We spray orchards, terraces and small fields for growers, and our crews carry their equipment in vans.
We need a folding four-rotor crop-spraying drone that one crew can unpack, fill and fly.

1. It carries 20 litres (20 kg) of spray liquid. The tank lifts out by hand, and its filling mouth is at least 90 mm wide.
2. Ready to fly, with battery but no liquid, it weighs 24.3 kg.
3. Full thrust is at least 1.6 times the weight with a full tank.
4. It sprays a full tank within 6 minutes, on one battery charge.
5. It uses our existing battery: 14 cells, 51.8 V, 20 Ah, 6.3 kg, 110 x 173 x 243 mm. The battery has a QS12 plug and a lug on each narrow side, 40 mm wide, standing out 11 mm, its top 199 mm above the base. Crews change it without tools.
6. It folds by hand, without tools, into a box 1,000 x 900 x 800 mm. Opened, the arms lock without play and can't shake loose.
7. On the ground, only the landing gear may hang lower than 100 mm, because of stubble.
8. It holds its height over the crop, senses obstacles ahead and gives the pilot a forward picture.
9. It withstands sun, farm chemicals and washing down, to IP56.
10. We expect 400 a year, at a middle price. The maker works metal and plastics. It can't laminate carbon fibre, and it can't injection mould walls thicker than 4.5 mm.

The designer's answer:

## What a full tank asks of the rotors

Without carbon laminate the structure is aluminium, and I estimate 27.9 kg ready to fly. That misses the 24.3 kg asked for, so I size the lift for 27.9 + 20 = 47.9 kg, or 470 N. Each rotor hovers at 117 N and gives 210 N at full power.

The propellers are 864 mm across. Their discs total 2.35 m², so ideal hovering power is 470^1.5 / √(2 × 1.2 × 2.35) = 4.3 kW. At an assumed 60 % overall efficiency that is about 138 A. A larger propeller would hover on less, but each blade must fold back along its arm. It measures 400 mm from pivot to tip, and the front arm is 420 mm long.

The motors drive directly and are rated 4.5 N m, 9 N m peak. I estimate 0.0396 N m per newton of thrust, which gives 8.3 N m at full thrust and 4.65 N m hovering full. The latter is slightly above the rating until about 1.5 kg has been sprayed. At 4.8 L/min that takes about 20 s, and the mean over the whole tank is 4.65 × 37.9 / 47.9 = 3.7 N m, so the motors stay for now. Their temperature must be tested with a full tank, and so must their torque at full thrust, estimated only 8 % under the peak; if either is too high, they need a larger stator. Two 6001 bearings carry each rotor.

## Main choices

| Question | Chosen | Alternative | Why it loses |
|---|---|---|---|
| Tank and battery | one behind the other | battery under the tank | the battery is pulled up by its handle, so the tank would have to come out first at every change |
| Folding direction | level, about vertical pins | downward | rear arm 475 + motor radius 52 = 527 mm; the arm axis is 500 mm up |
| Arm lock | screwed sleeve with a cone | plain sliding sleeve | 0.1 mm play over 22 and 24 mm of overlap allows up to 4 mm at the rotor |
| Frame ends | closed boxes | two loose plates | for plates 390 mm wide, 48 mm apart and 1.5 mm thick, torsion constant is under 900 mm⁴ open and about 2.4 million closed |
| Blade | spar with a skin moulded over it | one shot | the root is 13 mm thick; the shop's limit is 4.5 mm |

The tank stands within 10 mm of the midpoint between the rotors, so emptying it hardly changes the trim. The battery is behind it, the control units are under the front canopy and the power board is under the rear one.

## Arms that pass each other

The front hinges stand 348 mm from the centre line and the rear ones 232 mm. The rear arms fold forward first, against the body; the front arms then fold back outside them. This is why the front roots are long and the rear roots short.

Full thrust bends the rear hinge with 210 × 475 = 99.8 N m. The arm tube is 40 x 1.5 mm. Where it leaves its socket it sees 210 × 386 / 1,683 = 48 MPa; 6061-T6 yields at 240 MPa and bears about 95 MPa in fatigue.

The hinge is a fork and a tongue on a 6 mm hardened pin. A 60 mm sleeve screws onto the fork with a 56 x 4 trapezoidal thread and bears on a cone behind the tongue's collar, drawing the end faces together. About 2.4 turns free it, and then it slides back along the arm. A greased O-ring resists vibration. The bending puts about 99.8 / 0.053 = 1.9 kN on the tension side, more than I would count on from hand tightening alone. The faces may therefore part on that side, but the sleeve still holds them. Half its wall, about 250 mm² over a length of 55 mm, stretches by 1,900 × 55 / (69,000 × 250) = 0.006 mm, or about 0.05 mm at the rotor. That is spring, not play; stiffness at full thrust must be tested. Parting faces can work a thread loose, so the sleeve needs a positive catch against turning back, wherever it comes tight. A pawl in its ten grip flutes would let it back by up to 4 / 10 = 0.4 mm, far more than that stretch. A finer or stepless catch, its release by hand and its room beside the canopies still have to be worked out. The model below doesn't have it, and no drone may be released without it.

## Holding the roots

The rear root's screw rows are only 65 mm apart, so the outer row sees 210 × 630 / 65 = 2.0 kN. A 1.5 mm plate can't take that across its face. Bent ties therefore join each root to its side rail, and webs join it to the end member. Spring pins locate the roots and carry shear in the plates. The rear deck has an 80 x 104 mm window over the board's plugs, which costs some stiffness.

## Blades

I estimate that each blade pulls 4.5 kN at 4,500 rpm. Beside its 16 mm insert the mean stress is 4,500 / ((35 − 16) × 13) = 18 MPa, with a higher peak at the edge. Thrust bends the neck as well; this must be worked out with fatigue. The 10 mm pivot is held in both clamp plates, so it works in double shear: 2,250 N / 50 mm² = 45 MPa. Over about 20 mm between the plates' middles it also bends, with 4,500 × (2 × 20 − 13) / (8 × 85) = 179 MPa. That is too near the yield of 303 stainless, about 200 MPa, so the pivot needs a stronger steel. The spar's root is 4.4 mm thick and leaves 4.3 mm of skin on each face.

## Materials and processes at 400 a year

| Pieces | Material | Process and what it asks |
|---|---|---|
| Rails; roots | aluminium 6063-T6; 6061-T6 | extruded and sawn; constant section, holes from jigs |
| Trays, decks | aluminium 6061-T6, 1.5 mm | laser cut, flat |
| Ties, webs, bay sheets, hangers | aluminium 5052-H32 | laser cut, bent where needed to an inner radius of one thickness |
| Cross and end members, pods, propeller clamps, tank catches | aluminium 6061-T6 | milled; rounded pockets |
| Hinge fork, socket, sleeve | aluminium 6061-T6 | turned, then milled |
| Arm tubes, skids, crossbar | aluminium 6061-T6 | stock tube; skids and crossbar bent at 50 mm radius in temper T4, then aged to T6 |
| Blades | PA6-GF30 on a 7075-T6 insert | injection moulded in two shots |
| Tank | HDPE, 3 mm | rotation moulded; turned necks and studs are spin welded on |
| Canopies | ASA, 2 mm | vacuum formed with 3° draft, then routed |
| Tank guides, battery posts and latches | acetal | milled, sawn or laser cut |

Motor windings, magnets and nozzles are bought in; controllers, pumps, radars, camera and flight electronics are bought sealed.

## Liquid and leads

The tank drains through a tap, a valved coupling and a strainer to two diaphragm pumps. A twin flow meter and 8 mm hoses feed a nozzle under each rotor. Four nozzles at 1.2 L/min spray 4.8 L/min at 3 bar; even at 4 L/min the tank empties in 5 minutes.

Motor leads run inside the roots, hinges and tubes. Folding draws about 40 mm of lead, taken from turns in the front root or a loop before the power board. Hoses run outside, under the arms.

## Assembly and service

Rails and cross members go together round the battery bay. Trays, roots, end members, ties and webs follow, then pumps and electronics, and the decks close the boxes. Landing gear, arms, canopies, tank and battery with their catches, and propellers come last.

The tank rests on two ledges between foam pads and lifts straight out, once its catches are open, its tap shut, its hose uncoupled and its level switch unplugged. Two quarter-turn buttons hold the battery by its lugs. Arm tubes are bonded into their sockets, so a bent tube is replaced with its socket.

## Check against the brief

1. 20 litres: met; body and head hold about 14.4 + 6.3 = 20.7 litres. Removable tank: met. The mouth is about 100 mm wide inside its strainer.
2. 24.3 kg: missed, at an estimated 27.9 kg. This is the price of aluminium structure. Carbon arm tubes, trays and decks would save only about 0.8 kg of their 2 kg, at 1.6 against 2.7 g/cm³. Will the buyer accept the extra 3.6 kg, or should we design the whole frame anew with bought-in carbon parts, at a higher price?
3. Thrust margin: 840 / 470 = 1.79 by estimate; to be tested.
4. Spraying time: 5 minutes by calculation, if each pump gives 2 L/min; its data must confirm that. At the full-tank current throughout, 138 × 5 / 60 = 11.5 Ah of 20 Ah; to be tested.
5. Battery fit: 111 x 174 mm between the posts for 110 x 173 mm. Change without tools: not shown; the lugs' tops come to 318 + 199 = 517 mm, level with the buttons' undersides, so a slightly tall pack could jam them. The bay floor must go lower.
6. Folded size: met, about 870 x 780 x 708 mm against 1,000 x 900 x 800 mm. Hand folding: met as drawn, but open until the sleeve's catch has its release by hand. Only friction and the case would hold folded arms, so a 25 mm webbing strap with a buckle goes with each drone. For carrying, it is drawn round the folded arms at the height of the motor pods; it holds the front arms in, and they keep the rear ones from swinging out. The way round is at most 2 × (870 + 780) = 3,300 mm, and the strap, which isn't in the model yet, is to be 3.5 m long. Locking: without play by calculation; safe against shaking loose: missed, until the sleeve has its catch. Stiffness at full thrust, and the sleeve with its catch under vibration: to be tested.
7. Clearance: met unloaded; the tank's drain caps and feet are lowest, at 110 mm. Under a full tank the skids may give 10 mm at most; that must be worked out.
8. Height, obstacles, picture: a downward radar, a forward radar and a camera with lamps are fitted; performance to be tested.
9. IP56: to be tested. Sun and chemicals: to be tested.
10. Volume and shop limits: met by the processes chosen. Price: not costed.

Blade strength and flutter must also be tested before flight. With only its weight and the pads' grip to hold the tank, a sharp drop or a tip-over could throw it out. A catch on each side rail, turned by hand, therefore hooks over a stud on the tank; a spring pin in the rail stops it a quarter turn open. The full tank weighs about 22 kg; at three times its weight each catch pulls 22 × 9.81 × 3 / 2 = 324 N. That bends the back of the hook, 12 x 3 mm, with 324 × 14 / 72 = 63 MPa, and the pull adds 9 MPa: well within 6061-T6. The guides let the tank shift 2 mm to either side, and the studs have no heads, so one hook may then hold only 2 mm of its stud. That hold and the studs' welds must be tested with a full tank.

design.py (build123d, millimetres) builds the pieces and their assembly, and ends with product, the parts list, where each made piece names the folder of its shop programs. Its other words: bodies: what moves as one, the first standing still; joins: how the copies of a body hold; joints: a tree, each at 0 in the pose drawn; stops: copies that meet at the end of a range; followers: pushed along until they touch; cables: drawn only; order: each copy with the way it comes from, and how far; show: about six seconds of the product at work; carries: the load of its use; yearly: how many are made in a year; spec: the ratings, loads, sizes and flows of such a product; drives: what moves each axis; tools: tool points with their payload; balances: it walks, flies, swims or balances. Part 1 of 4:

FILE: design.py
"""Folding four-rotor crop sprayer, 20 litres. The nose points to -x and the filler leans to the left side, -y."""

import functools
import itertools
import math

from build123d import *


# ---------------------------------------------------------------- layout
ARM_Z = 500  # arm axes and the middle of the frame, above the floor
FRAME_H, PLATE_T = 48, 1.5
FRAME_LOW, FRAME_TOP = ARM_Z - FRAME_H / 2, ARM_Z + FRAME_H / 2
TRAY_Z, DECK_Z = FRAME_LOW - PLATE_T, FRAME_TOP + PLATE_T
ROTOR_X = 628
ROTOR_Y = {"front": 655, "rear": 635}
SWEEP = {"front": 133, "rear": 58}  # the right arms' direction, from +x
REACH = {"front": 420, "rear": 475}  # from the hinge face to the rotor axis
FOLD = {"front": 137, "rear": 122.5}  # until the hinge halves meet, or the motor meets the canopy
PROP_ANGLE = {("front", -1): 127, ("front", 1): 45, ("rear", -1): 67, ("rear", 1): 129}
ARMS = list(PROP_ANGLE)  # (end, side): front left, front right, rear left, rear right

CLEAR = {3: 3.4, 4: 4.5, 5: 5.5, 6: 6.6}  # clearance holes
G_QUARTER = 13.16  # G1/4 pipe thread
THREAD_ANGLE = 30  # of the coarse threads that a hand works
PITCH = {3: 0.5, 4: 0.7, 5: 0.8, 6: 1.0, G_QUARTER: 1.337}
UP = (Align.CENTER, Align.CENTER, Align.MIN)
DOWN = (Align.CENTER, Align.CENTER, Align.MAX)
X, Y, Z = Vector(1, 0, 0), Vector(0, 1, 0), Vector(0, 0, 1)


# ---------------------------------------------------------------- modelling aids
def polar(r, degrees):
    return r * math.cos(math.radians(degrees)), r * math.sin(math.radians(degrees))


def ring_of(r, count, first=0):
    return [polar(r, first + 360 * k / count) for k in range(count)]


def both_sides(half):
    """A closed outline from its +y half."""
    return [*half, *((p[0], -p[1], *p[2:]) for p in reversed(half) if p[1])]


def shape(corners, inset=0.0):
    """A face through corners (x, y) or (x, y, radius), drawn in by inset."""
    points = [Vector(c[0], c[1]) for c in corners]
    hand = math.copysign(1, sum(a.cross(b).Z for a, b in zip(points, points[1:] + points[:1])))
    turns = []
    for k, corner in enumerate(corners):
        a, b = (points[k] - points[k - 1]).normalized(), (points[(k + 1) % len(points)] - points[k]).normalized()
        bend = math.atan2(a.cross(b).Z, a.dot(b))
        at = points[k] + Z.cross(a + b).normalized() * (hand * inset / math.cos(bend / 2))
        r = max(corner[2] - inset * hand * math.copysign(1, bend), 0.5) if len(corner) > 2 and corner[2] else 0
        run = r * math.tan(abs(bend) / 2)
        turns.append((at - a * run, at + (b - a).normalized() * (r / math.cos(bend / 2) - r), at + b * run))
    edges = []
    for (start, middle, end), following in zip(turns, turns[1:] + turns[:1]):
        if (end - start).length > 1e-6:
            edges.append(Edge.make_three_point_arc(start, middle, end))
        if (following[0] - end).length > 1e-6:
            edges.append(Edge.make_line(end, following[0]))
    face = Face(Wire(edges))
    return face if face.normal_at().Z > 0 else -face


def turned(profile, mode=Mode.ADD, at=Location()):
    """Revolves a profile of (radius, z) about the z of at."""
    revolve(at * (Plane.XZ * shape(profile)), Axis(at.position, Plane(at).z_dir), mode=mode)


def facing(point, way, x=None):
    """A place whose z points along way."""
    return Location(Plane(Vector(point), x_dir=x, z_dir=Vector(way)))


def peg(point, way, d, length, mode=Mode.ADD):
    with Locations(facing(point, way)):
        Cylinder(d / 2, length, align=UP, mode=mode)


def cut_thread(form, root, way, start, turns, at=Location()):
    """Cuts a right-hand trapezoidal groove about the z of at, from its x. form: pitch, depth, width at the root; way: 1 on a screw, -1 in a nut."""
    pitch, deep, tip = form
    mouth, wide = root + way * (deep + 0.1), tip / 2 + (deep + 0.1) * math.tan(math.radians(THREAD_ANGLE / 2))
    section = Plane.XZ * shape([(root, -tip / 2), (mouth, -wide), (mouth, wide), (root, tip / 2)])
    turn = Solid.sweep(section, Edge.make_helix(pitch, pitch, root), is_frenet=True)
    for k in range(turns):
        add(at * Pos(0, 0, start + k * pitch) * turn, mode=Mode.SUBTRACT)


def hole(at, along, d, depth, tap=0, sink=0, ream=False):
    """One hole, from its mouth inward. tap: the thread's length; sink: a countersink's diameter."""
    return dict(at=Vector(at), along=Vector(along), d=d, depth=depth, tap=tap, sink=sink, ream=ream)


def tapped(at, along, d, length):
    """A blind thread, drilled three pitches deeper."""
    return hole(at, along, d, length + 3 * PITCH[d], tap=length)


def drill(holes):
    tools = []
    for h in holes:
        r = h["d"] / 2
        core = r - PITCH[h["d"]] / 2 if h["tap"] else r
        profile = [(0, 0), (h["sink"] / 2, 0), (r, h["sink"] / 2 - r)] if h["sink"] else [(0, 0), (r, 0)]
        if 0 < h["tap"] < h["depth"]:
            profile += [(r, h["tap"]), (core, h["tap"]), (core, h["depth"]), (0, h["depth"] + 0.6 * core)]
        else:
            profile += [(r, h["depth"] - 0.6 * r * h.get("blind", 0)), (0, h["depth"])]
        tools.append(facing(h["at"], h["along"]) * Solid.revolve(Plane.XZ * shape(profile), 360, Axis.Z))
    add(tools, mode=Mode.SUBTRACT)


def bored(points, d, top, depth, **more):
    """Holes straight down from z = top."""
    return [hole((x, y, top), -Z, d, depth, **more) for x, y in points]


def grid(xs, ys):
    return [(x, y) for x in xs for y in ys]


def pm(value):
    return value, -value


def bent(corners, radius):
    """The centre line of a tube that is bent at each inner corner."""
    points, edges = [Vector(c) for c in corners], []
    last = points[0]
    for before, at, after in zip(points, points[1:], points[2:]):
        a, b = (at - before).normalized(), (after - at).normalized()
        half = math.acos(a.dot(b)) / 2
        run = radius * math.tan(half)
        edges += [Edge.make_line(last, at - a * run), Edge.make_three_point_arc(at - a * run, at + (b - a).normalized() * (radius / math.cos(half) - radius), at + b * run)]
        last = at + b * run
    return Wire([*edges, Edge.make_line(last, points[-1])])


def rotor_place(end, side):
    """On the rotor axis at the arm's height, with x outward along the arm."""
    return Location((ROTOR_X * (1 if end == "rear" else -1), side * ROTOR_Y[end], ARM_Z), (0, 0, side * SWEEP[end]))


def hinge_place(end, side):
    """On the hinge face, with x outward along the arm and y toward the side that it folds to."""
    return rotor_place(end, side) * Pos(-REACH[end], 0, 0) * Rot(0 if (end == "rear") == (side > 0) else 180, 0, 0)


def on_arm(end, back, across=0.0, side=1):
    """A point of the plan, so far back from the hinge face and so far toward the folding side."""
    at = (hinge_place(end, side) * Pos(-back, across, 0)).position
    return at.X, at.Y


# ---------------------------------------------------------------- canopies
CANOPY_WALL, CANOPY_LOW, CANOPY_DRAFT = 2, 468, 3
CANOPY_SIDE = 206  # half width at the lower edge, beside the rails
LOBE = {"front": 124, "rear": 44}  # the faces that the roots leave by, back from the hinge
ARM_GAP = 1.5
CANOPY_BACK = {"front": -74, "rear": 227}  # the wall toward tank and battery
CANOPY_END = {"front": -354, "rear": 412}
BROW_DEEP, BROW_R, BROW_Z = 3, 600, {"front": 540, "rear": 548}  # a ledge for the groove under the brow
CANOPY_PLAN = {
    "front": [(CANOPY_END["front"] + BROW_DEEP, 100, 30), (-312, 186, 40), (*on_arm("front", LOBE["front"], -38), 12), (*on_arm("front", LOBE["front"], 40), 16), (-150, CANOPY_SIDE, 60), (CANOPY_BACK["front"], CANOPY_SIDE, 12), (CANOPY_BACK["front"], 166, 14), (-97, 132, 20)],
    "rear": [(CANOPY_END["rear"] - BROW_DEEP, 125, 90), (*on_arm("rear", LOBE["rear"], -44), 14), (*on_arm("rear", LOBE["rear"], 40), 14), (292, CANOPY_SIDE, 40), (CANOPY_BACK["rear"], CANOPY_SIDE, 12)],
}
# Roof rows: x, height of the crown, half width and height of the middle panel's edge, height at ROOF_OUT.
ROOF_OUT = 310
ROOF = {
    "front": [(-370, 554, 62, 552, 500), (-300, 578, 76, 575, 507), (-230, 597, 88, 593, 518), (-160, 610, 96, 606, 531), (-90, 618, 100, 613, 540), (-10, 621, 102, 616, 544)],
    "rear": [(160, 607, 84, 600, 512), (225, 604, 82, 597, 509), (290, 597, 76, 591, 506), (355, 585, 68, 580, 502), (420, 565, 58, 561, 498)],
}
PANEL_PLAN = {"front": [(CANOPY_END["front"], 76, 6), (-340, 90), (-330, 90)], "rear": [(CANOPY_END["rear"], 114, 60), (382, 142), (366, 142)]}  # the face under the brow
CREASE_R = 5
SCOOP_R, SCOOP_AT, SCOOP_WAY = 110, (190, 0, 683), (1, 0, 0.5)  # room for the hand that pulls the battery
RAIL_NOTCH_X = -105
CANOPY_SIDE_SCREW = {"front": -118, "rear": 270}
CANOPY_END_SCREWS = {"front": (65, -65), "rear": (65, 0, -65)}
NOTCH_R = 4


def roof_body(end, drop):
    wires = []
    for x, crown, y, z, out in ROOF[end]:
        a, b, c = Vector(x, y, z - drop * 1.03), Vector(x, ROOF_OUT, out - drop * 1.08), Vector(x, ROOF_OUT, 400)
        flip = lambda p: Vector(p.X, -p.Y, p.Z)
        corners = [a, b, c, flip(c), flip(b), flip(a)]
        wires.append(Wire([Edge.make_three_point_arc(flip(a), (x, 0, crown - drop * 1.03), a), *(Edge.make_line(p, q) for p, q in zip(corners, corners[1:]))]))
    return Solid.make_loft(wires)


@functools.cache
def canopy_form(end, inset, low=CANOPY_LOW):
    """The canopy as a solid, drawn in by inset: 0 is its outside, the wall gives the forming tool."""
    lean, way = math.tan(math.radians(CANOPY_DRAFT)), 1 if end == "rear" else -1
    walls = lambda plan, top: [Pos(0, 0, z) * shape(both_sides(plan), inset + lean * (z - CANOPY_LOW)) for z in (low, top)]
    with BuildPart() as panel:
        loft(walls(PANEL_PLAN[end], BROW_Z[end] + 2), ruled=True)
        slope, inward = Vector(-0.6 * way, 0, 0.8), Vector(-0.8 * way, 0, -0.6)
        peg(Vector(CANOPY_END[end], 0, BROW_Z[end] - 3 * BROW_DEEP) + inward * BROW_R - slope * 200, slope, 2 * (BROW_R - inset), 400, Mode.INTERSECT)
    with BuildPart() as form:
        loft(walls(CANOPY_PLAN[end], 630), ruled=True)
        add(roof_body(end, inset), mode=Mode.INTERSECT)
        if end == "rear":
            peg(Vector(SCOOP_AT) - Vector(SCOOP_WAY) * 80, SCOOP_WAY, 2 * (SCOOP_R + inset), 260, Mode.SUBTRACT)
            fillet([e for e in form.edges(Select.LAST) if e.bounding_box().size.X > 8], 4 * CREASE_R - inset)
        fillet([e for e in form.edges() if e.bounding_box().min.Z > ARM_Z and sum(e in f.edges() for f in form.faces() if f.bounding_box().min.Z < ARM_Z) == 1], CREASE_R - inset)
        add(panel.part)
    return form.part


def canopy_notches(end):
    """What is routed out after forming: (a plane whose z points out of the wall, the outline in it, how far in)."""
    half, top, low = FRAME_H / 2 + ARM_GAP, FRAME_TOP + ARM_GAP, CANOPY_LOW - 12
    gate = lambda a, b, z: [(a, low), (b, low), (b, z, NOTCH_R), (a, z, NOTCH_R)]
    wall = lambda x, y, out: Plane((x, y, 0), x_dir=Z.cross(out), z_dir=out)
    notches = [(wall(*on_arm(end, LOBE[end] - 1, 0, side), Plane(rotor_place(end, side)).x_dir), gate(-half, half, top), 12) for side in (1, -1)]
    if end == "front":
        return [*notches, (wall(CANOPY_BACK[end] + 1, 0, X), gate(*pm(-CANOPY_SIDE - 12), DECK_Z + 3), CANOPY_BACK[end] + 1 - RAIL_NOTCH_X)]
    return [*notches, (wall(CANOPY_BACK[end] - 1, 0, -X), gate(*pm(-RAIL_OUT - ARM_GAP), DECK_Z + 3), 13)]


def canopy_holes(end):
    inward = math.tan(math.radians(CANOPY_DRAFT)) * (ARM_Z - CANOPY_LOW - 4)
    way = 1 if end == "rear" else -1
    sides = [hole((CANOPY_SIDE_SCREW[end], side * (CANOPY_SIDE - inward), ARM_Z), -side * Y, CLEAR[4], 4) for side in (1, -1)]
    return sides + [hole((CANOPY_END[end] - way * inward, y, ARM_Z), -way * X, CLEAR[4], 4) for y in CANOPY_END_SCREWS[end]]


def canopy(end):
    with BuildPart() as part:
        add(canopy_form(end, 0))
        add(canopy_form(end, CANOPY_WALL, CANOPY_LOW - 2), mode=Mode.SUBTRACT)
        for plane, outline, depth in canopy_notches(end):
            extrude(plane * shape(outline), amount=-depth, mode=Mode.SUBTRACT)
        drill(canopy_holes(end))
    return part.part


def make_front_canopy():
    return canopy("front")


def make_rear_canopy():
    return canopy("rear")


# ---------------------------------------------------------------- tank (origin on the floor, under its middle)
TANK_X, TANK_WALL = 10, 3  # it holds 20 litres
TANK_LOW, TANK_SEAT, TANK_TOP = 168, 528, 638
TANK_FOOT, TANK_WAIST = (-73, 59, 151), (-80, 68, 157)  # front, back and half width, at the bottom and at the seat
COLLAR = [(50, 456), (88, 494), (88, 560), (-88, 560), (-88, 494), (-50, 456)]  # centres it between the cross members
COLLAR_Y = 150
TANK_FRONT = [(194, TANK_SEAT), (194, 570), (140, TANK_TOP), (-150, TANK_TOP), (-194, 580), (-194, TANK_SEAT)]
TANK_SIDE = [(98, TANK_SEAT - 6), (98, 602), (58, TANK_TOP + 6), (-58, TANK_TOP + 6), (-98, 602), (-98, TANK_SEAT - 6)]
TANK_PLAN = both_sides([(104, 124), (56, 200), (-56, 200), (-104, 124)])
TANK_ROUND = 16
RIB_Y, RIB_W, RIB_DEEP = 62, 44, 7  # two flutes down the front wall
HANDLE = [(170, 590), (146, 708, 36), (-66, 708, 30), (-74, 662, 8), (-104, 662), (-104, 590)]
HANDLE_EYE = [(118, 646, 14), (112, 680, 14), (-34, 680, 14), (-40, 646, 14)]
HANDLE_W = 40
FILLER_LEAN, FILLER_AT = 30, (0, -162, 664)  # the middle of the neck's mouth
NECK_D, NECK_PITCH, NECK_LONG = 124, 6, 100
STUB_D, NECK_RING = 130, 22  # the thread is on a ring that is spin welded to the moulding
MOUTH_D = 104
FILLER = Location(FILLER_AT, (FILLER_LEAN, 0, 0))
SUMP_D, SUMP_DEEP = 84, 14
OUTLET_BORE, DRAIN_BORE, LEVEL_HOLE = 24, 12, 16
DRAINS, TANK_FEET = grid([-47], pm(122)), grid([39], pm(122))
LEVEL_AT = (-74.5, -26, 210)


def tank_plan(front, back, half_y):
    flutes = [(front + RIB_DEEP * deep, y + dy * RIB_W / 2, 12) for y in (RIB_Y, -RIB_Y) for dy, deep in ((1, 0), (0.4, 1), (-0.4, 1), (-1, 0))]
    return [(back, half_y, 16), (front, half_y, 16), *flutes, (front, -half_y, 16), (back, -half_y, 16)]


def valleys(solid):
    """Its sharp inside edges."""
    sides = {}
    for face in solid.faces():
        for edge in face.edges():
            sides.setdefault(edge, []).append(face.normal_at(edge @ 0.5))
    return [edge for edge, n in sides.items() if n[0].get_angle(n[-1]) > 5 and solid.is_inside(edge @ 0.5 + (n[0] - n[-1]).normalized() * 0.3)]


@functools.cache
def tank_form(inset):
    """The closed tank as a solid, drawn in by inset."""
    with BuildPart() as head:
        extrude(Plane.YZ * shape(TANK_FRONT, inset), amount=120, both=True)
        extrude(Plane.XZ * shape(TANK_SIDE, inset), amount=220, both=True, mode=Mode.INTERSECT)
        extrude(shape(TANK_PLAN, inset), amount=700, mode=Mode.INTERSECT)
        fillet(head.edges(), TANK_ROUND - inset)
    with BuildPart() as grip:
        extrude(Plane.YZ * shape(HANDLE, inset), amount=HANDLE_W / 2 - inset, both=True)
        extrude(Plane.YZ * shape(HANDLE_EYE, -inset), amount=HANDLE_W, both=True, mode=Mode.SUBTRACT)
        fillet([e for f in grip.faces().filter_by(Plane.YZ) for e in f.edges() if e.bounding_box().max.Z > HANDLE[0][1] + 5 and e.center().Y > HANDLE[-1][0] + 5], 10 - inset)
    with BuildPart() as collar:
        extrude(Plane.XZ * shape(COLLAR, inset), amount=2 * COLLAR_Y, both=True)
        extrude(shape(both_sides([(95, 100), (45, COLLAR_Y), (-45, COLLAR_Y), (-95, 100)]), inset), amount=700, mode=Mode.INTERSECT)
        fillet(collar.edges(), 8 - inset)
    with BuildPart() as form:
        loft([Pos(0, 0, TANK_LOW + inset) * shape(tank_plan(*TANK_FOOT), inset), Pos(0, 0, TANK_SEAT + 8) * shape(tank_plan(*TANK_WAIST), inset)], ruled=True)
        fillet(form.faces().sort_by(Axis.Z)[0].edges(), 8 - inset)
        turned([(0, TANK_LOW + 6), (0, TANK_LOW - SUMP_DEEP + inset), (SUMP_D / 2 - 6 - inset * 0.8, TANK_LOW - SUMP_DEEP + inset, 7 - inset), (SUMP_D / 2 + 2 - inset * 1.1, TANK_LOW + 6)])
        add([collar.part, head.part, grip.part])
        turned([(0, -NECK_RING - inset), (STUB_D / 2 - inset, -NECK_RING - inset, 6 - inset), (STUB_D / 2 - inset, -NECK_LONG), (0, -NECK_LONG)], at=FILLER)
        fillet(valleys(form.solid()), 3 + inset)
    return form.part


def tank_holes():
    floor = [hole((x, y, TANK_LOW), Z, DRAIN_BORE, TANK_WALL + 2) for x, y in DRAINS]
    mouth = hole((FILLER * Pos(0, 0, -NECK_RING)).position, -Plane(FILLER).z_dir, MOUTH_D, TANK_WALL + 2)
    return [*floor, mouth, hole((0, 0, TANK_LOW - SUMP_DEEP), Z, OUTLET_BORE, TANK_WALL + 2), hole(LEVEL_AT, X, LEVEL_HOLE, TANK_WALL + 3)]


def make_tank():
    with BuildPart() as part:
        add(tank_form(0))
        add(tank_form(TANK_WALL), mode=Mode.SUBTRACT)
        drill(tank_holes())
    return part.part


# ---------------------------------------------------------------- skids (origin on the floor, under their middle)
GEAR_X, LEG_D, LEG_WALL, LEG_BEND = 68, 20, 1.5, 50
LEG_TOP, LEG_KNEE = (194, 180, TRAY_Z - 5), (194, 180, 385)
SKID_TOE, SKID_HEEL, SKID_HUMP = (366, 278, LEG_D / 2), (142, 278, LEG_D / 2), (102, 253, 112)
LEG_BOLT_Z = 455
SKID_LINE = [LEG_TOP, LEG_KNEE, SKID_TOE, SKID_HEEL, SKID_HUMP]
SKID_LINE += [(-x, y, z) for x, y, z in reversed(SKID_LINE)]


def tube_along(corners, radius, d, wall):
    path = bent(corners, radius)
    with BuildSketch(Plane(corners[0], z_dir=Vector(corners[1]) - Vector(corners[0]))) as section:
        Circle(d / 2)
        Circle(d / 2 - wall, mode=Mode.SUBTRACT)
    return section.sketch, path


def skid_holes():
    return [hole((x, LEG_TOP[1] + LEG_D / 2, LEG_BOLT_Z), -Y, CLEAR[4], LEG_D) for x in pm(LEG_TOP[0])]


def make_skid():
    with BuildPart() as part:
        sweep(*tube_along(SKID_LINE, LEG_BEND, LEG_D, LEG_WALL))
        drill(skid_holes())
    return part.part


# ---------------------------------------------------------------- blades (origin under the root, on the pivot)
PROP_R, PIVOT_R, BLADE_ROOT_D, BLADE_ROOT_T, PIVOT_D = 432, 32, 35, 13, 10
INSERT_D, INSERT_GROOVE = 16, (14, 3)  # a bush that is moulded into the root
# Rows: distance from the pivot, leading and trailing edge, pitch angle, greatest thickness, thickness at the edges, rise of the middle.
BLADE = [
    (3, 15.5, -15.5, 0, 12.4, 9.6, 0),
    (22, 13.5, -13.5, 2, 11.6, 7.4, 0),
    (42, 15.5, -19, 9, 10.1, 4.0, 0),
    (62, 18.5, -29.5, 14.5, 8.7, 1.8, 0.2),
    (84, 21, -38, 17, 7.8, 0.9, 0.6),
    (110, 23, -41, 16.5, 7.2, 0.8, 1.1),
    (140, 24, -40, 14.7, 6.7, 0.8, 1.6),
    (180, 23.5, -37, 12.6, 6.0, 0.8, 2.3),
    (230, 22, -32.5, 10.5, 5.3, 0.8, 3),
    (280, 19.5, -27.5, 8.7, 4.5, 0.8, 3.7),
    (330, 16, -22, 7.2, 3.6, 0.8, 4.5),
    (370, 12, -16.5, 6.4, 2.8, 0.8, 5.1),
    (PROP_R - PIVOT_R, 7, -10.5, 6, 2.0, 0.8, 5.6),
]
# The aerofoil, from the trailing to the leading edge: share of the chord, share of the thickness.
AEROFOIL = {0: 0, 0.15: 0.17, 0.35: 0.51, 0.55: 0.84, 0.72: 1, 0.86: 0.92, 0.95: 0.62, 1: 0}
CAMBER, EDGE_BULGE = 0.12, 0.15


# Root and inner blade are too thick for one shot, so a spar is moulded first and the skin over it
# Distance from the pivot: the shares of the chord between which the spar lies. It takes the middle third of the thickness.
SPAR = {3: (0.08, 0.92), 22: (0.07, 0.93), 42: (0.08, 0.94), 62: (0.2, 0.96), 84: (0.32, 0.96), 110: (0.37, 0.95), 140: (0.41, 0.94), 180: (0.47, 0.92), 230: (0.55, 0.89), 280: (0.62, 0.84)}
SPAR_ROOT_D, SPAR_ROOT_T = 30, 4.4
BLADE_GATE, GATE_STUB = (2, 2.8), 0.4  # wide and high; the spar keeps a stub of it
SPAR_PIPS, PIP_D = [(84, 0), (180, 5), (270, 7)], 3  # they centre the spar in the second mould


def aerofoil_share(u):
    (u0, low), (u1, high) = next(pair for pair in itertools.pairwise(AEROFOIL.items()) if u <= pair[1][0])
    return low + (high - low) * (u - u0) / (u1 - u0)


def blade_section(row, hand, chord=(0, 1), part=1):
    """One section, or a part of its thickness over a piece of its chord. hand 1 turns anticlockwise from above."""
    x, lead, trail, angle, thick, edge, rise = row
    back, face = [], []
    for step in AEROFOIL:
        u = chord[0] + (chord[1] - chord[0]) * step
        y = trail + (lead - trail) * u
        middle = BLADE_ROOT_T / 2 + rise + y * math.tan(math.radians(angle)) + (lead - trail) * CAMBER * u * (1 - u) * min(1, angle / 6)
        half = part * (edge + (thick - edge) * aerofoil_share(u)) / 2
        back.append(Vector(x, hand * y, middle + half))
        face.append(Vector(x, hand * y, middle - half))
    rounded = lambda k, way: Edge.make_three_point_arc(back[k], (back[k] + face[k]) / 2 + Y * (way * hand * EDGE_BULGE * (back[k] - face[k]).length), face[k])
    through = lambda points: Edge.make_spline(points, parameters=list(AEROFOIL))
    return Wire([through(back), rounded(-1, 1), through(face), rounded(0, -1)])


def blade_root(d, thick):
    low, middle, high = (BLADE_ROOT_T / 2 + way * thick / 2 for way in (-1, 0, 1))
    draft = 0.015 * thick
    return [(0, low), (d / 2 - draft, low), (d / 2, middle), (d / 2 - draft, high), (0, high)]


def make_blade_insert():
    d, wide = INSERT_GROOVE
    with BuildPart() as part:
        Cylinder(INSERT_D / 2, BLADE_ROOT_T, align=UP)
        Cylinder(PIVOT_D / 2, BLADE_ROOT_T, align=UP, mode=Mode.SUBTRACT)
        with BuildSketch(Plane.XY.offset(BLADE_ROOT_T / 2)):
            Circle(INSERT_D)
            Circle(d / 2, mode=Mode.SUBTRACT)
        extrude(amount=wide / 2, both=True, mode=Mode.SUBTRACT)
    return part.part


@functools.cache
def blade_form(hand):
    with BuildPart() as part:
        add(Solid.make_loft([blade_section(row, hand) for row in BLADE]))
        turned(blade_root(BLADE_ROOT_D, BLADE_ROOT_T))
    return part.part


@functools.cache
def spar_form(hand):
    with BuildPart() as part:
        add(Solid.make_loft([blade_section(row, hand, SPAR[row[0]], 1 / 3) for row in BLADE if row[0] in SPAR], ruled=True))
        turned(blade_root(SPAR_ROOT_D, SPAR_ROOT_T))
        with Locations((-SPAR_ROOT_D / 2, 0, BLADE_ROOT_T / 2)):
            Box(2 * GATE_STUB, *BLADE_GATE)
        with Locations([(x, hand * y) for x, y in SPAR_PIPS]):
            Cylinder(PIP_D / 2, 2 * BLADE_ROOT_T, align=UP)
    return part.part


def blade_spar(hand):
    with BuildPart() as part:
        add(spar_form(hand))
        add(blade_form(hand), mode=Mode.INTERSECT)
        add(make_blade_insert(), mode=Mode.SUBTRACT)
        Cylinder(PIVOT_D / 2, BLADE_ROOT_T, align=UP, mode=Mode.SUBTRACT)
    return part.part


def blade(hand):
    with BuildPart() as part:
        add(blade_form(hand))
        add(spar_form(hand), mode=Mode.SUBTRACT)
        Cylinder(INSERT_D / 2, BLADE_ROOT_T, align=UP, mode=Mode.SUBTRACT)
    return part.part


def make_spar_ccw():
    return blade_spar(1)


def make_spar_cw():
    return blade_spar(-1)


def make_blade_ccw():
    return blade(1)


def make_blade_cw():
    return blade(-1)


# ---------------------------------------------------------------- centre frame
RAIL_HALF, RAIL_OUT, RAIL_W, RAIL_WEB, RAIL_FLANGE = 217.5, 195, 16, 4, 6
RAIL_IN = RAIL_OUT - RAIL_WEB  # a channel, open inward
RAIL_SECTION = [(0, FRAME_H / 2, 1), (-RAIL_W, FRAME_H / 2, 0.6), (-RAIL_W, FRAME_H / 2 - RAIL_FLANGE, 0.6), (-RAIL_WEB, FRAME_H / 2 - RAIL_FLANGE, 0.6)]
RAIL_SECTION = both_sides(RAIL_SECTION)
CROSS_X, CROSS_T, CROSS_SCREW_Z = (-84, 104, 238), 8, 11
CROSS_WINDOWS, CROSS_WINDOW_H, CROSS_WINDOW_R = [(-174, -118), (-106, -52), (-40, 40), (52, 106), (118, 174)], 32, 9
POCKET_FLOOR = 1.5  # only the harness's two windows are open; the others keep a floor that carries shear and shuts out spills
CROSS_TAPS_Y, WALL_SCREWS = (-145, -79, 79, 145), grid(pm(46), pm(10))
GUIDE_X, GUIDE_LONG, LEDGE_LONG = 2, 38, 110
PAD, PAD_Y, PAD_Z = (20, 20, 3), 79, 510  # sponge pads, squeezed by a third, grip the tank's collar
BAY_X = (CROSS_X[1] + CROSS_X[2]) / 2
STAY_SCREWS = grid((-28, 0, 28), pm(9))
FOOT_SCREW_X, FOOT_SCREW_Y = 18, 185
FOOT_SCREWS = {end: grid([GEAR_X + way * LEG_TOP[0] + x for x in pm(FOOT_SCREW_X)], pm(FOOT_SCREW_Y)) for end, way in (("front", -1), ("rear", 1))}
END_HALF, END_TAPS_Y = 80, pm(40)
BUFFER_D, BUFFER_T = 12, 7.5
END_X = {end: CANOPY_END[end] - way * (CANOPY_SIDE - RAIL_OUT + CROSS_T / 2) for end, way in (("front", -1), ("rear", 1))}
ROOT_FROM, ROOT_TO = 36, {"front": 255, "rear": 165}  # back from the hinge face
ROOT_BORE, ROOT_R, ROOT_SCREW_Y = 44, 3, 18
ROOT_HOLLOW, ROOT_SEAT = 43.4, 44  # as extruded, and how deep it is bored for the fork
ROOT_WALL, ROOT_BOSS, ROOT_LAND = 1.6, 10, 10  # thin between its corner bosses and the lands that centre the fork
ROOT_SCREWS = {"front": (146, 245), "rear": (90, 155)}
ROOT_PINS = {"front": [(180, -ROOT_SCREW_Y), (233, ROOT_SCREW_Y)], "rear": [(143, -ROOT_SCREW_Y), (102, ROOT_SCREW_Y)]}  # they locate it and carry the plates' shear
ROOT_PIN_D, ROOT_PIN_LONG = 4, 10
TIE_BACK, WEB_BACK = {"front": 216, "rear": 66}, {"front": 156, "rear": 100}  # screws in the root's sides, toward the rail and toward the end member
TIE_X, TIE_SCREW_Z, END_SCREW_Y = {"front": -140, "rear": 279}, 12, 73
FORK_SCREWS, AERIAL_BACK = (56, 70), 92
PLATE_FROM = {"front": 134, "rear": 78}
BOARD_AT, BOARD_SIZE, BOARD_T, BOARD_LIFT = (332, 0), (104, 112), 2.0, 8
BOARD_HOLES = grid(pm(BOARD_SIZE[0] / 2 - 6), pm(BOARD_SIZE[1] / 2 - 6))  # M3 standoffs
HANGER_SCREWS, CAMERA_SCREWS = grid((-142, -166), pm(30)), grid([-256], pm(26))
TEE_SCREWS, P_CLIP_SCREWS = grid([-152], pm(143)), grid([256], pm(146))
CABLE_HOLES = grid([-110], pm(96))  # in the front tray, for the pumps' and sensors' leads
DECK_HOLE, DECK_WINDOW = (-256, 0), (80, 104, 25)  # for the satellite module's lead, and over the board's plugs
GROMMET_HOLE = 20


def rail_holes():
    """The rail is drawn on the right side, about the middle of its outer face."""
    web = lambda x, z, d, **more: hole((x - GEAR_X, 0, z), -Y, d, RAIL_WEB, **more)
    holes = [web(x, z, CLEAR[4]) for x in (*CROSS_X, GUIDE_X) for z in pm(CROSS_SCREW_Z)]
    holes += [web(BAY_X + x, z, CLEAR[3]) for x, z in STAY_SCREWS]
    holes += [web(x, 0, 4, tap=RAIL_WEB) for x in CANOPY_SIDE_SCREW.values()]
    holes += [web(x, z, 4, tap=RAIL_WEB) for x in TIE_X.values() for z in pm(TIE_SCREW_Z)]
    holes += [web(CATCH_X, 0, 4, tap=RAIL_WEB), *(web(x, z, DETENT_HOLE) for x, z in ((CATCH_X, DETENT_R), (CATCH_X, -DETENT_R), (CATCH_X - DETENT_R, 0)))]
    holes += [web(CATCH_X - CATCH_PIN[1], z, ROOT_PIN_D) for z in pm(CATCH_PIN[0])]  # one serves each side
    feet = [x for points in FOOT_SCREWS.values() for x, y in points if y > 0]
    return holes + [hole((x - GEAR_X, FOOT_SCREW_Y - RAIL_OUT, way * FRAME_H / 2), -way * Z, 5, RAIL_FLANGE, tap=RAIL_FLANGE) for x in feet for way in (1, -1)]


def make_side_rail():
    with BuildPart() as part:
        extrude(Plane.YZ * shape(RAIL_SECTION), amount=RAIL_HALF, both=True)
        drill(rail_holes())
    return part.part


def member_edge_holes(xs):
    chord = (FRAME_H - CROSS_WINDOW_H) / 2
    return [hole((x, way * FRAME_H / 2, -CROSS_T / 2), -way * Y, 4, chord, tap=chord) for x in xs for way in (1, -1)]


def cross_member_holes():
    """A member is drawn lying flat: x across the aircraft, y up."""
    ends = [tapped((way * RAIL_IN, y, -CROSS_T / 2), -way * X, 4, 10) for way in (1, -1) for y in pm(CROSS_SCREW_Z)]
    return bored(WALL_SCREWS, 4, 0, CROSS_T, tap=CROSS_T) + ends + member_edge_holes(CROSS_TAPS_Y)


def make_cross_member():
    tongue, step = FRAME_H / 2 - RAIL_FLANGE - 0.8, RAIL_OUT - RAIL_W - 4.5
    quarter = [(RAIL_IN, tongue), (step, tongue, 4.5), (step, FRAME_H / 2)]
    with BuildPart() as part:
        extrude(shape(both_sides([*quarter, *((-c[0], *c[1:]) for c in reversed(quarter))])), amount=-CROSS_T)
        with BuildSketch() as windows:
            for a, b in CROSS_WINDOWS:
                with Locations(((a + b) / 2, 0)):
                    RectangleRounded(b - a, CROSS_WINDOW_H, CROSS_WINDOW_R)
        extrude(windows.sketch, amount=POCKET_FLOOR - CROSS_T, mode=Mode.SUBTRACT)
        extrude(windows.sketch.faces().sort_by(Axis.X)[:: len(CROSS_WINDOWS) - 1], amount=-CROSS_T, mode=Mode.SUBTRACT)
        drill(cross_member_holes())
    return part.part


def end_member_holes():
    return bored(grid(CANOPY_END_SCREWS["rear"], [0]) + grid(pm(END_SCREW_Y), pm(ROOT_SCREW_Y)), 4, 0, CROSS_T, tap=CROSS_T) + member_edge_holes(END_TAPS_Y)


def make_end_member():
    with BuildPart() as part:
        with BuildSketch():
            RectangleRounded(2 * END_HALF, FRAME_H, 2)
        extrude(amount=-CROSS_T)
        with BuildSketch():
            with Locations(*grid(pm(32.5), [0])):
                RectangleRounded(50, CROSS_WINDOW_H, 6)
        extrude(amount=POCKET_FLOOR - CROSS_T, mode=Mode.SUBTRACT)
        drill(end_member_holes())
    return part.part


def root_holes(end):
    """A root is drawn in its hinge's frame."""
    holes = []
    for way in (1, -1):
        corners = grid(ROOT_SCREWS[end], pm(ROOT_SCREW_Y)) + [(AERIAL_BACK, -ROOT_SCREW_Y)] * (end == "front")
        holes += [hole((-back, y, way * FRAME_H / 2), -way * Z, 4, ROOT_BOSS, tap=ROOT_BOSS) for back, y in corners]
        holes += [hole((-back, y, way * FRAME_H / 2), -way * Z, ROOT_PIN_D, ROOT_BOSS) for back, y in ROOT_PINS[end]]
        holes += [hole((-back, 0, way * FRAME_H / 2), -way * Z, CLEAR[4], 3) for back in FORK_SCREWS]
        holes += [hole((-back[end], side * FRAME_H / 2, way * ROOT_SCREW_Y), -side * Y, 4, ROOT_BOSS, tap=ROOT_BOSS) for back, side in ((TIE_BACK, 1), (WEB_BACK, -1))]
    return holes


def root(end):
    reach, land = FRAME_H / 2 - ROOT_BOSS, ROOT_LAND / 2
    with BuildPart() as part:
        with BuildSketch(Plane.YZ.offset(-ROOT_FROM)):
            RectangleRounded(FRAME_H, FRAME_H, ROOT_R)
            Circle(ROOT_HOLLOW / 2, mode=Mode.SUBTRACT)
            with PolarLocations((reach + land) / 2, 4):
                RectangleRounded(reach - land, FRAME_H - 2 * ROOT_WALL, 1, mode=Mode.SUBTRACT)
        extrude(amount=ROOT_FROM - ROOT_TO[end])
        peg((-ROOT_FROM, 0, 0), -X, ROOT_BORE, ROOT_SEAT, Mode.SUBTRACT)
        drill(root_holes(end))
    return part.part


def make_front_root():
    return root("front")


def make_rear_root():
    return root("rear")


def plate_screws(end):
    """The M4 screws that a tray and its deck share."""
    roots = [on_arm(end, back, y, side) for side in (1, -1) for back, y in grid(ROOT_SCREWS[end], pm(ROOT_SCREW_Y))]
    return roots + grid([CROSS_X[0 if end == "front" else 2]], CROSS_TAPS_Y) + grid([END_X[end]], END_TAPS_Y)


def plate_pins(end):
    return [on_arm(end, back, y, side) for side in (1, -1) for back, y in ROOT_PINS[end]]


def plate(end, small=(), medium=(), large=(), window=False):  # under the canopies
    """Trays and decks lie on z = 0, in the aircraft's own plan. With rails, roots, webs and members each pair is a closed box."""
    lobe = [(*on_arm(end, WEB_BACK[end], -29), 10), *((*on_arm(end, PLATE_FROM[end], y), 4) for y in pm(-29))]
    if end == "front":
        half = [(END_X[end] - CROSS_T / 2, END_HALF + 4, 10), *lobe, (-156, RAIL_OUT, 40), (CROSS_X[0] + CROSS_T / 2, RAIL_OUT, 2)]
    else:
        half = [(END_X[end] + CROSS_T / 2, END_HALF + 4, 10), *lobe, (292, RAIL_OUT, 20), (CROSS_X[2] - CROSS_T / 2, RAIL_OUT, 2)]
    with BuildPart() as part:
        with BuildSketch():
            add(shape(both_sides(half)))
            if window:
                with Locations(BOARD_AT):
                    RectangleRounded(*DECK_WINDOW, mode=Mode.SUBTRACT)
            for d, points in ((CLEAR[3], small), (ROOT_PIN_D, plate_pins(end)), (CLEAR[4], [*plate_screws(end), *medium]), (CLEAR[5], FOOT_SCREWS[end]), (GROMMET_HOLE, large)):
                if points:
                    with Locations(*points):
                        Circle(d / 2, mode=Mode.SUBTRACT)
        extrude(amount=PLATE_T)
    return part.part


def make_front_tray():
    return plate("front", medium=HANGER_SCREWS + CAMERA_SCREWS + TEE_SCREWS, large=CABLE_HOLES)


def make_front_deck():
    return plate("front", large=[DECK_HOLE])


def make_rear_tray():
    return plate("rear", small=[(BOARD_AT[0] + x, y) for x, y in BOARD_HOLES], medium=P_CLIP_SCREWS)


def make_rear_deck():
    return plate("rear", window=True)


# Ties join each root to its rail, and webs to its end member. They are drawn for the right side, x upward and (y, z) the aircraft's plan.
WEB_H, WEB_TAB = FRAME_H - 1, 8  # how far a tab reaches past its screws
ROOT_SIDE, RAIL_SIDE = (FRAME_H + PLATE_T) / 2, RAIL_OUT + PLATE_T / 2  # the sheet's middle, where it lies on root and rail
TIE_KNEE = (on_arm("front", 0, ROOT_SIDE)[1] - RAIL_SIDE) / math.sin(math.radians(SWEEP["front"]))  # where the front root crosses the rail's line
TIE_LINE = {
    "front": [(TIE_X["front"] + WEB_TAB, RAIL_SIDE), on_arm("front", TIE_KNEE, ROOT_SIDE), on_arm("front", TIE_BACK["front"] - WEB_TAB, ROOT_SIDE)],
    "rear": [(TIE_X["rear"] - WEB_TAB, RAIL_SIDE), (289, RAIL_SIDE), on_arm("rear", 77, ROOT_SIDE), on_arm("rear", TIE_BACK["rear"] - WEB_TAB, ROOT_SIDE)],
}
END_SIDE = {end: x - math.copysign((CROSS_T + PLATE_T) / 2, x) for end, x in END_X.items()}
WEB_LINE = {end: [on_arm(end, WEB_BACK[end] - WEB_TAB, -ROOT_SIDE), on_arm(end, WEB_BACK[end] + 10, -ROOT_SIDE), (x, END_HALF + 4), (x, END_SCREW_Y - WEB_TAB)] for end, x in END_SIDE.items()}


def tab_holes(point, inward, high):
    """Two holes through a tab, above and below a point of its middle line."""
    way = Vector(0, inward.X, inward.Y)
    return [hole(Vector(z, *point) - way * (PLATE_T / 2), way, CLEAR[4], PLATE_T) for z in pm(high)]


def tie_holes(end):
    to_root = -Plane(hinge_place(end, 1)).y_dir
    return tab_holes((TIE_X[end], RAIL_SIDE), -Y, TIE_SCREW_Z) + tab_holes(on_arm(end, TIE_BACK[end], ROOT_SIDE), to_root, ROOT_SCREW_Y)


def web_holes(end):
    to_root = Plane(hinge_place(end, 1)).y_dir
    return tab_holes((END_SIDE[end], END_SCREW_Y), X * math.copysign(1, END_X[end]), ROOT_SCREW_Y) + tab_holes(on_arm(end, WEB_BACK[end], -ROOT_SIDE), to_root, ROOT_SCREW_Y)


def web(line, holes):
    with BuildPart() as part:
        sweep(*folded(line, WEB_H, PLATE_T))
        drill(holes)
    return part.part


def make_front_tie():
    return web(TIE_LINE["front"], tie_holes("front"))


def make_rear_tie():
    round_buffer = hole((0, CANOPY_SIDE_SCREW["rear"], RAIL_OUT), Z, BUFFER_D + 2, PLATE_T)
    return web(TIE_LINE["rear"], [*tie_holes("rear"), round_buffer])


def make_nose_web():
    return web(WEB_LINE["front"], web_holes("front"))


def make_tail_web():
    return web(WEB_LINE["rear"], web_holes("rear"))


TAPPER, PILOT = 3.5, 2.8  # thread-forming screws in acetal


def pilot(at, along, depth):
    """A blind hole that ends in the drill's point."""
    return {**hole(at, along, PILOT, depth + 0.3 * PILOT), "blind": True}


def guide_holes():
    return [pilot((0, y, RAIL_IN), -Z, 11) for y in pm(CROSS_SCREW_Z)]


GUIDE_FACE, GUIDE_LEAD_IN, LEDGE_T = 159, 3, 11
GUIDE_TOP, GUIDE_LEG, GUIDE_NECK = TANK_SEAT - ARM_Z, FRAME_H / 2 - RAIL_FLANGE - 3, RAIL_OUT - RAIL_W - 0.5
HARNESS_ROOM = (8, 176)  # open under this height and inside this place, so that leads are laid in with their plugs on


def make_tank_guide():
    """Drawn about the rail's middle height, y up and z outward. Its leg lies in the rail, and the tank's shoulder rests on its long ledge."""
    roof, wall = HARNESS_ROOM
    section = [(-GUIDE_LEG, wall), (-GUIDE_LEG, RAIL_IN), (GUIDE_LEG, RAIL_IN), (GUIDE_LEG, GUIDE_NECK), (FRAME_H / 2, GUIDE_NECK), (FRAME_H / 2, RAIL_OUT), (GUIDE_TOP, RAIL_OUT), (GUIDE_TOP, GUIDE_FACE), (roof, GUIDE_FACE), (roof, wall)]
    wing = [(LEDGE_LONG / 2, GUIDE_TOP), (LEDGE_LONG / 2, GUIDE_TOP - LEDGE_T), (GUIDE_LONG / 2, GUIDE_TOP - LEDGE_T, 4.5), (GUIDE_LONG / 2, roof)]
    with BuildPart() as part:
        extrude(Plane.YZ * shape(section), amount=GUIDE_LONG / 2, both=True)
        extrude(Pos(0, 0, GUIDE_FACE) * shape([*wing, *((-c[0], *c[1:]) for c in reversed(wing))]), amount=GUIDE_NECK - GUIDE_FACE)
        chamfer(part.edges().filter_by(Axis.X).group_by(Axis.Z)[0].sort_by(Axis.Y)[-1], GUIDE_LEAD_IN)
        drill(guide_holes())
    return part.part


def make_tank_pad():
    with BuildPart() as part:
        with BuildSketch():
            RectangleRounded(PAD[0], PAD[1], 3)
        extrude(amount=PAD[2])
    return part.part


def make_canopy_buffer():
    with BuildPart() as part:
        Cylinder(BUFFER_D / 2, BUFFER_T, align=UP)
        Cylinder(CLEAR[4] / 2, BUFFER_T, align=UP, mode=Mode.SUBTRACT)
    return part.part


# ---------------------------------------------------------------- battery bay
SHEET_T = 2  # sheet is bent to an inner radius of its thickness
BATTERY, BAY_FLOOR = (110, 173, 243), 318
BAY_HALF = ((CROSS_X[2] - CROSS_X[1] - CROSS_T) / 2 - SHEET_T, 101)  # inside the walls
SHELF_Z = FRAME_TOP - RAIL_FLANGE - 1  # top of the bay sides
POST, POST_LIP, POST_TOP, POST_RAMP = 14, (5.5, 9), 512, 60  # its top slopes down from both walls and leads the battery in
POST_WALL_Z, POST_SIDE_Z = (358, 450), (340, 464)
LATCH_Y, SOCKET_Y, SOCKET_CUT, SOCKET_SCREW_X = 112, 146, (42, 20), 27  # cut-out for a QS12 socket
CLINCH_HOLE = 4.2  # for M3 self-clinching nuts


def bay_windows(spans):
    """Tall windows over a band of low ones."""
    return [shape([(a, low, 3), (b, low, 3), (b, high, 3), (a, high, 3)]) for a, b in spans for low, high in ((BAY_FLOOR + 10, BAY_FLOOR + 36), (BAY_FLOOR + 50, 468))]


def make_bay_wall():
    """Drawn flat: x across the aircraft, y the height above the floor."""
    with BuildPart() as part:
        with BuildSketch():
            with Locations((0, (BAY_FLOOR + FRAME_TOP) / 2)):
                RectangleRounded(2 * BAY_HALF[1], FRAME_TOP - BAY_FLOOR, 2)
            add(bay_windows([(-80, -46), (-24, 24), (46, 80)]), mode=Mode.SUBTRACT)
            with Locations(*((x, ARM_Z + z) for x, z in WALL_SCREWS)):
                Circle(CLEAR[4] / 2, mode=Mode.SUBTRACT)
            with Locations(*grid(pm(BAY_HALF[1] - POST / 2), POST_WALL_Z)):
                Circle(2, mode=Mode.SUBTRACT)
        extrude(amount=SHEET_T)
    return part.part


def folded(line, width, thick=SHEET_T):
    """A strip of sheet along x, bent at the corners of its middle line, which lies in (y, z)."""
    points = [Vector(0, y, z) for y, z in line]
    section = Plane(points[0], x_dir=X, z_dir=points[1] - points[0]) * shape(both_sides([(width / 2, thick / 2), (-width / 2, thick / 2)]))
    return section, bent(points, 1.5 * thick)


BAY_SIDE_W = 2 * BAY_HALF[0]
BAY_SIDE_LINE = [(BAY_HALF[1] + SHEET_T / 2, BAY_FLOOR), (BAY_HALF[1] + SHEET_T / 2, SHELF_Z - SHEET_T / 2), (RAIL_IN - SHEET_T / 2, SHELF_Z - SHEET_T / 2), (RAIL_IN - SHEET_T / 2, ARM_Z - 16)]


def clinch_holes():
    stays = [hole((x, RAIL_IN - SHEET_T, ARM_Z + z), Y, CLINCH_HOLE, SHEET_T) for x, z in STAY_SCREWS]
    return stays + [hole((x, SOCKET_Y, SHELF_Z - SHEET_T), Z, CLINCH_HOLE, SHEET_T) for x in pm(SOCKET_SCREW_X)]


def bay_side_holes():
    on_shelf = lambda points, d: bored([(y, LATCH_Y - x) for x, y in points], d, SHELF_Z, SHEET_T)
    latch = on_shelf([(-DETENT_R, 0), (0, -DETENT_R)], DETENT_HOLE) + on_shelf([LATCH_STOP], CLEAR[3])
    return clinch_holes() + latch + [hole((x, BAY_HALF[1] + SHEET_T, z), -Y, 4, SHEET_T) for x, z in grid(pm(BAY_HALF[0] - POST / 2), POST_SIDE_Z)]


def make_bay_side():
    with BuildPart() as part:
        sweep(*folded(BAY_SIDE_LINE, BAY_SIDE_W))
        with BuildSketch(Plane.XZ.offset(-BAY_HALF[1])):
            add(bay_windows([(-45, -35), (-20, 20), (35, 45)]))
        extrude(amount=-SHEET_T, mode=Mode.SUBTRACT)
        with BuildSketch(Plane.XY.offset(SHELF_Z)):
            with Locations((0, SOCKET_Y)):
                RectangleRounded(*SOCKET_CUT, 3)
            with Locations((0, LATCH_Y)):
                Circle(CLEAR[4] / 2)
        extrude(amount=-SHEET_T, mode=Mode.SUBTRACT)
        drill(bay_side_holes())
    return part.part


POSTS = grid(pm(BAY_HALF[0] - POST / 2), pm(BAY_HALF[1] - POST / 2))


def make_bay_floor():
    with BuildPart() as part:
        with BuildSketch():
            RectangleRounded(2 * (BAY_HALF[0] + SHEET_T), 2 * (BAY_HALF[1] + SHEET_T), 3)
            with Locations(*grid([0], pm(40))):
                RectangleRounded(80, 60, 10, mode=Mode.SUBTRACT)
            with Locations(*POSTS):
                Circle(2, mode=Mode.SUBTRACT)
        extrude(amount=-SHEET_T)
    return part.part


def post_holes(hand):
    """The post is drawn about its axis, y toward the bay's side and x (or -x, for hand -1) toward its wall."""
    cross = [hole(way * (POST / 2) + Z * z, -way, PILOT, POST) for way, heights in ((hand * X, POST_WALL_Z), (Y, POST_SIDE_Z)) for z in heights]
    return [pilot((0, 0, BAY_FLOOR), Z, 12), *cross]


def bay_post(hand):
    half, (lip, reach), rise = POST / 2, POST_LIP, math.tan(math.radians(POST_RAMP))
    section = [(half, half), (-half, half), (-half, -half), (half - lip, -half), (half - lip, -half - reach), (half, -half - reach)]
    with BuildPart() as part:
        extrude(Pos(0, 0, BAY_FLOOR) * shape([(hand * x, y) for x, y in section]), amount=POST_TOP + 1 - BAY_FLOOR)
        split(bisect_by=Plane((hand * half, half, POST_TOP), z_dir=(-hand * rise, -rise, 1)), keep=Keep.BOTTOM)
        drill(post_holes(hand))
    return part.part


def make_bay_post():
    return bay_post(1)


def make_mirrored_bay_post():
    return bay_post(-1)


# A turn button on a shoulder bush: a wave washer presses it on the shelf, and a ball plunger clicks in at both stops
LATCH_T, LATCH_HALF, LATCH_BUSH_D, LUG_PLAY = 5, 8.5, 8, 0.2
LATCH_WAVE = (15.6, 12.8, 0.2, 0.9)  # outside, bore, sheet, fitted height; free it is 1.9 high
DETENT_R, DETENT_HOLE, PLUNGER_LONG, BALL_D, BALL_STROKE = 12, 2.5, 12, 3, 0.9
PLUNGER_GAP = 0.2  # under its nose
BALL_Z = math.sqrt(BALL_D**2 - DETENT_HOLE**2) / 2  # its middle over the shelf, clicked in
LATCH_STOP = (-LATCH_HALF - 2.75, LATCH_HALF + 2.75)  # the head of an M3 screw, which the tail meets shut and the nose open
BUSH_STEP = LATCH_T + 0.4
LATCH_BUSH = [(LATCH_BUSH_D / 2 - 0.1, 0), (LATCH_BUSH_D / 2 - 0.1, BUSH_STEP), (6.3, BUSH_STEP), (6.3, LATCH_T + LATCH_WAVE[3]), (8, LATCH_T + LATCH_WAVE[3]), (8, LATCH_T + 2.5)]
LATCH_BUSH_BORE = 4.2


def latch_holes():
    return bored([(-DETENT_R, 0)], 5, LATCH_T, LATCH_T, tap=LATCH_T) + bored([(0, 0)], LATCH_BUSH_D, LATCH_T, LATCH_T)

def make_battery_latch():
    with BuildPart() as part:
        extrude(shape(both_sides([(23, LATCH_HALF, 7), (-18, LATCH_HALF, 4)])), amount=LATCH_T)
        drill(latch_holes())
    return part.part


def make_latch_bush():
    with BuildPart() as part:
        turned([(LATCH_BUSH_BORE / 2, 0), *LATCH_BUSH, (LATCH_BUSH_BORE / 2, LATCH_BUSH[-1][1])])
    return part.part


# The tank's catches turn on the rails' outer faces, with the same bush, spring and plunger, and hook over studs that are welded to the tank
CATCH_X, STUD_Z, STUD_D, STUD_LONG, STUD_PLAY = 26, 553, 16, 6, 1
CATCH_PIN = (LATCH_HALF + ROOT_PIN_D / 2, 12)  # above the pivot and forward of it: a spring pin that the tail meets when open


def make_tank_catch():
    """Drawn shut, with x upward from its pivot. The hook is set in from both faces, so it clears the tank and serves either side."""
    r, middle = STUD_D / 2, STUD_Z - ARM_Z
    neck, jaw = middle - r - 4, middle + r + STUD_PLAY
    hook = [(0, -7), (neck, -7, 3), (neck, r, 6), (jaw, r, 6), (jaw, -r - 1, 1), (jaw + 9, -r - 1, 3), (jaw + 9, r + 12, 8), (12, r + 12, 12), (0, 7)]
    with BuildPart() as part:
        extrude(shape(both_sides([(20, LATCH_HALF, 3), (-17, LATCH_HALF, 4)])), amount=LATCH_T)
        extrude(Pos(0, 0, 1) * shape(hook), amount=LATCH_T - 2)
        drill(latch_holes())
    return part.part


def make_tank_stud():
    r = STUD_D / 2
    with BuildPart() as part:
        turned([(0, 0), (r, 0), (r, STUD_LONG - 0.8), (r - 0.8, STUD_LONG), (0, STUD_LONG)])
    return part.part


# ---------------------------------------------------------------- leg brackets, crossbar and hangers
FOOT_T, FOOT_CUP, FOOT_DEEP = TRAY_Z - LEG_TOP[2], 26, 26
BAR_D, BAR_WALL, BAR_BEND, BAR_Z, BAR_KNEE_Y = 16, 1.5, 50, 215, 130
LEG_WAY = (Vector(SKID_LINE[-3]) - Vector(SKID_LINE[-2])).normalized()  # down the right front leg
TEE_AT = Vector(SKID_LINE[-2]) + X * GEAR_X + LEG_WAY * ((BAR_Z - LEG_KNEE[2]) / LEG_WAY.Z)
BAR_WAY = Vector(-LEG_WAY.Y, LEG_WAY.X, 0).normalized()  # level, and square to the leg
BAR_KNEE = TEE_AT + BAR_WAY * ((BAR_KNEE_Y - TEE_AT.Y) / BAR_WAY.Y)
BAR_END = TEE_AT + BAR_WAY * (LEG_D / 2 + 2)
BAR_LINE = [tuple(BAR_END), tuple(BAR_KNEE), (BAR_KNEE.X, -BAR_KNEE.Y, BAR_Z), (BAR_END.X, -BAR_END.Y, BAR_Z)]
BAR_BOLTS = grid([BAR_KNEE.X], pm(47))
TEE_T, TEE_GAP, TEE_BOLTS = 12.5, 0.5, [(17, 12.5), (17, -12.5), (-14.5, 0)]


def foot_holes():
    """The bracket hangs under z = 0, with y outward."""
    cross = hole((0, FOOT_CUP / 2, LEG_BOLT_Z - TRAY_Z), -Y, CLEAR[4], FOOT_CUP)
    return [*(hole((x, FOOT_SCREW_Y - LEG_TOP[1], -FOOT_T), Z, CLEAR[5], FOOT_T) for x in pm(FOOT_SCREW_X)), cross]


def make_leg_bracket():
    with BuildPart() as part:
        with BuildSketch():
            with Locations((0, 1)):
                RectangleRounded(2 * FOOT_SCREW_X + 12, FOOT_CUP + 2, 5)
        extrude(amount=-FOOT_T)
        with BuildSketch(Plane.XY.offset(-FOOT_T)):
            RectangleRounded(FOOT_CUP, FOOT_CUP, 9)
            Circle(LEG_D / 2 + 0.15, mode=Mode.SUBTRACT)
        extrude(amount=-FOOT_DEEP)
        drill(foot_holes())
    return part.part


def bar_holes():
    return bored(BAR_BOLTS, CLEAR[4], BAR_Z + BAR_D / 2, BAR_D)


def make_crossbar():
    with BuildPart() as part:
        sweep(*tube_along(BAR_LINE, BAR_BEND, BAR_D, BAR_WALL))
        drill(bar_holes())
    return part.part


def tee_holes(tap):
    deep = TEE_T - TEE_GAP
    return bored(TEE_BOLTS, 3, -TEE_GAP, deep, tap=deep) if tap else bored(TEE_BOLTS, CLEAR[3], -TEE_GAP, deep)


def tee_half(tap):
    """One half of the tee: the leg runs along y, the crossbar along x."""
    with BuildPart() as part:
        extrude(Pos(0, 0, -TEE_GAP) * shape(both_sides([(40, 10.5, 2), (29, 10.5, 6), (22, 17.5, 4), (-13, 17.5, 3), (-19.5, 4, 5)])), amount=TEE_GAP - TEE_T)
        peg((0, -20, 0), Y, LEG_D, 40, Mode.SUBTRACT)
        peg((0, 0, 0), X, BAR_D, 45, Mode.SUBTRACT)
        drill(tee_holes(tap))
    return part.part


def make_tee_clamp():
    return tee_half(True)


def make_tee_cap():
    return tee_half(False)


# The three hangers are drawn with their width along x and their y along the aircraft's x.
def lengthwise(x, z=0):
    return Location((x, 0, z), (0, 0, -90))


RADAR, RADAR_SCREWS, RADAR_LEAN = (76, 76, 22), grid(pm(30), pm(30)), 10
RADAR_SHELF = BAR_Z - BAR_D / 2 - SHEET_T / 2
RADAR_CORNER, TERRAIN_X, RADAR_W = -312, -206, 106
RADAR_LINE = [(RADAR_CORNER + polar(78, 90 - RADAR_LEAN)[0], RADAR_SHELF + polar(78, 90 - RADAR_LEAN)[1]), (RADAR_CORNER, RADAR_SHELF), (TERRAIN_X + 38, RADAR_SHELF)]
OBSTACLE_PLACE = Location((0, RADAR_CORNER, RADAR_SHELF), (90 - RADAR_LEAN, 0, 0)) * Pos(0, 40, SHEET_T / 2)
TERRAIN_PLACE = Location((0, TERRAIN_X, RADAR_SHELF), (180, 0, 0)) * Pos(0, 0, SHEET_T / 2)
PUMP_AT, PUMP_FOOT, PUMP_SCREWS = (-160, 36, 306), 30, grid(pm(20), (62, 108))
HANGER_W = 130
HANGER_LINE = [(-176, TRAY_Z - SHEET_T / 2), (PUMP_AT[0] + PUMP_FOOT + SHEET_T / 2, TRAY_Z - SHEET_T / 2), (PUMP_AT[0] + PUMP_FOOT + SHEET_T / 2, PUMP_AT[2] + 52)]
METER_Z, METER_SCREWS = 391, grid([0], pm(12))
CAMERA_TILT, CAMERA_W, CAMERA_KNEE = 25, 72, (-240, 392)
CAMERA_LINE = [(-266, TRAY_Z - SHEET_T / 2), (CAMERA_KNEE[0], TRAY_Z - SHEET_T / 2), CAMERA_KNEE, (CAMERA_KNEE[0] + polar(34, CAMERA_TILT - 90)[0], CAMERA_KNEE[1] + polar(34, CAMERA_TILT - 90)[1])]
CAMERA_PLACE = Location((0, *CAMERA_KNEE), (90 + CAMERA_TILT, 0, 0)) * Pos(0, -22, SHEET_T / 2)
CAMERA_TAPS = grid(pm(14), [0])


def pierce(place, points, d):
    """Holes through the sheet that lies behind a place."""
    drill([hole((place * Pos(x, y, 0)).position, -Plane(place).z_dir, d, SHEET_T) for x, y in points])
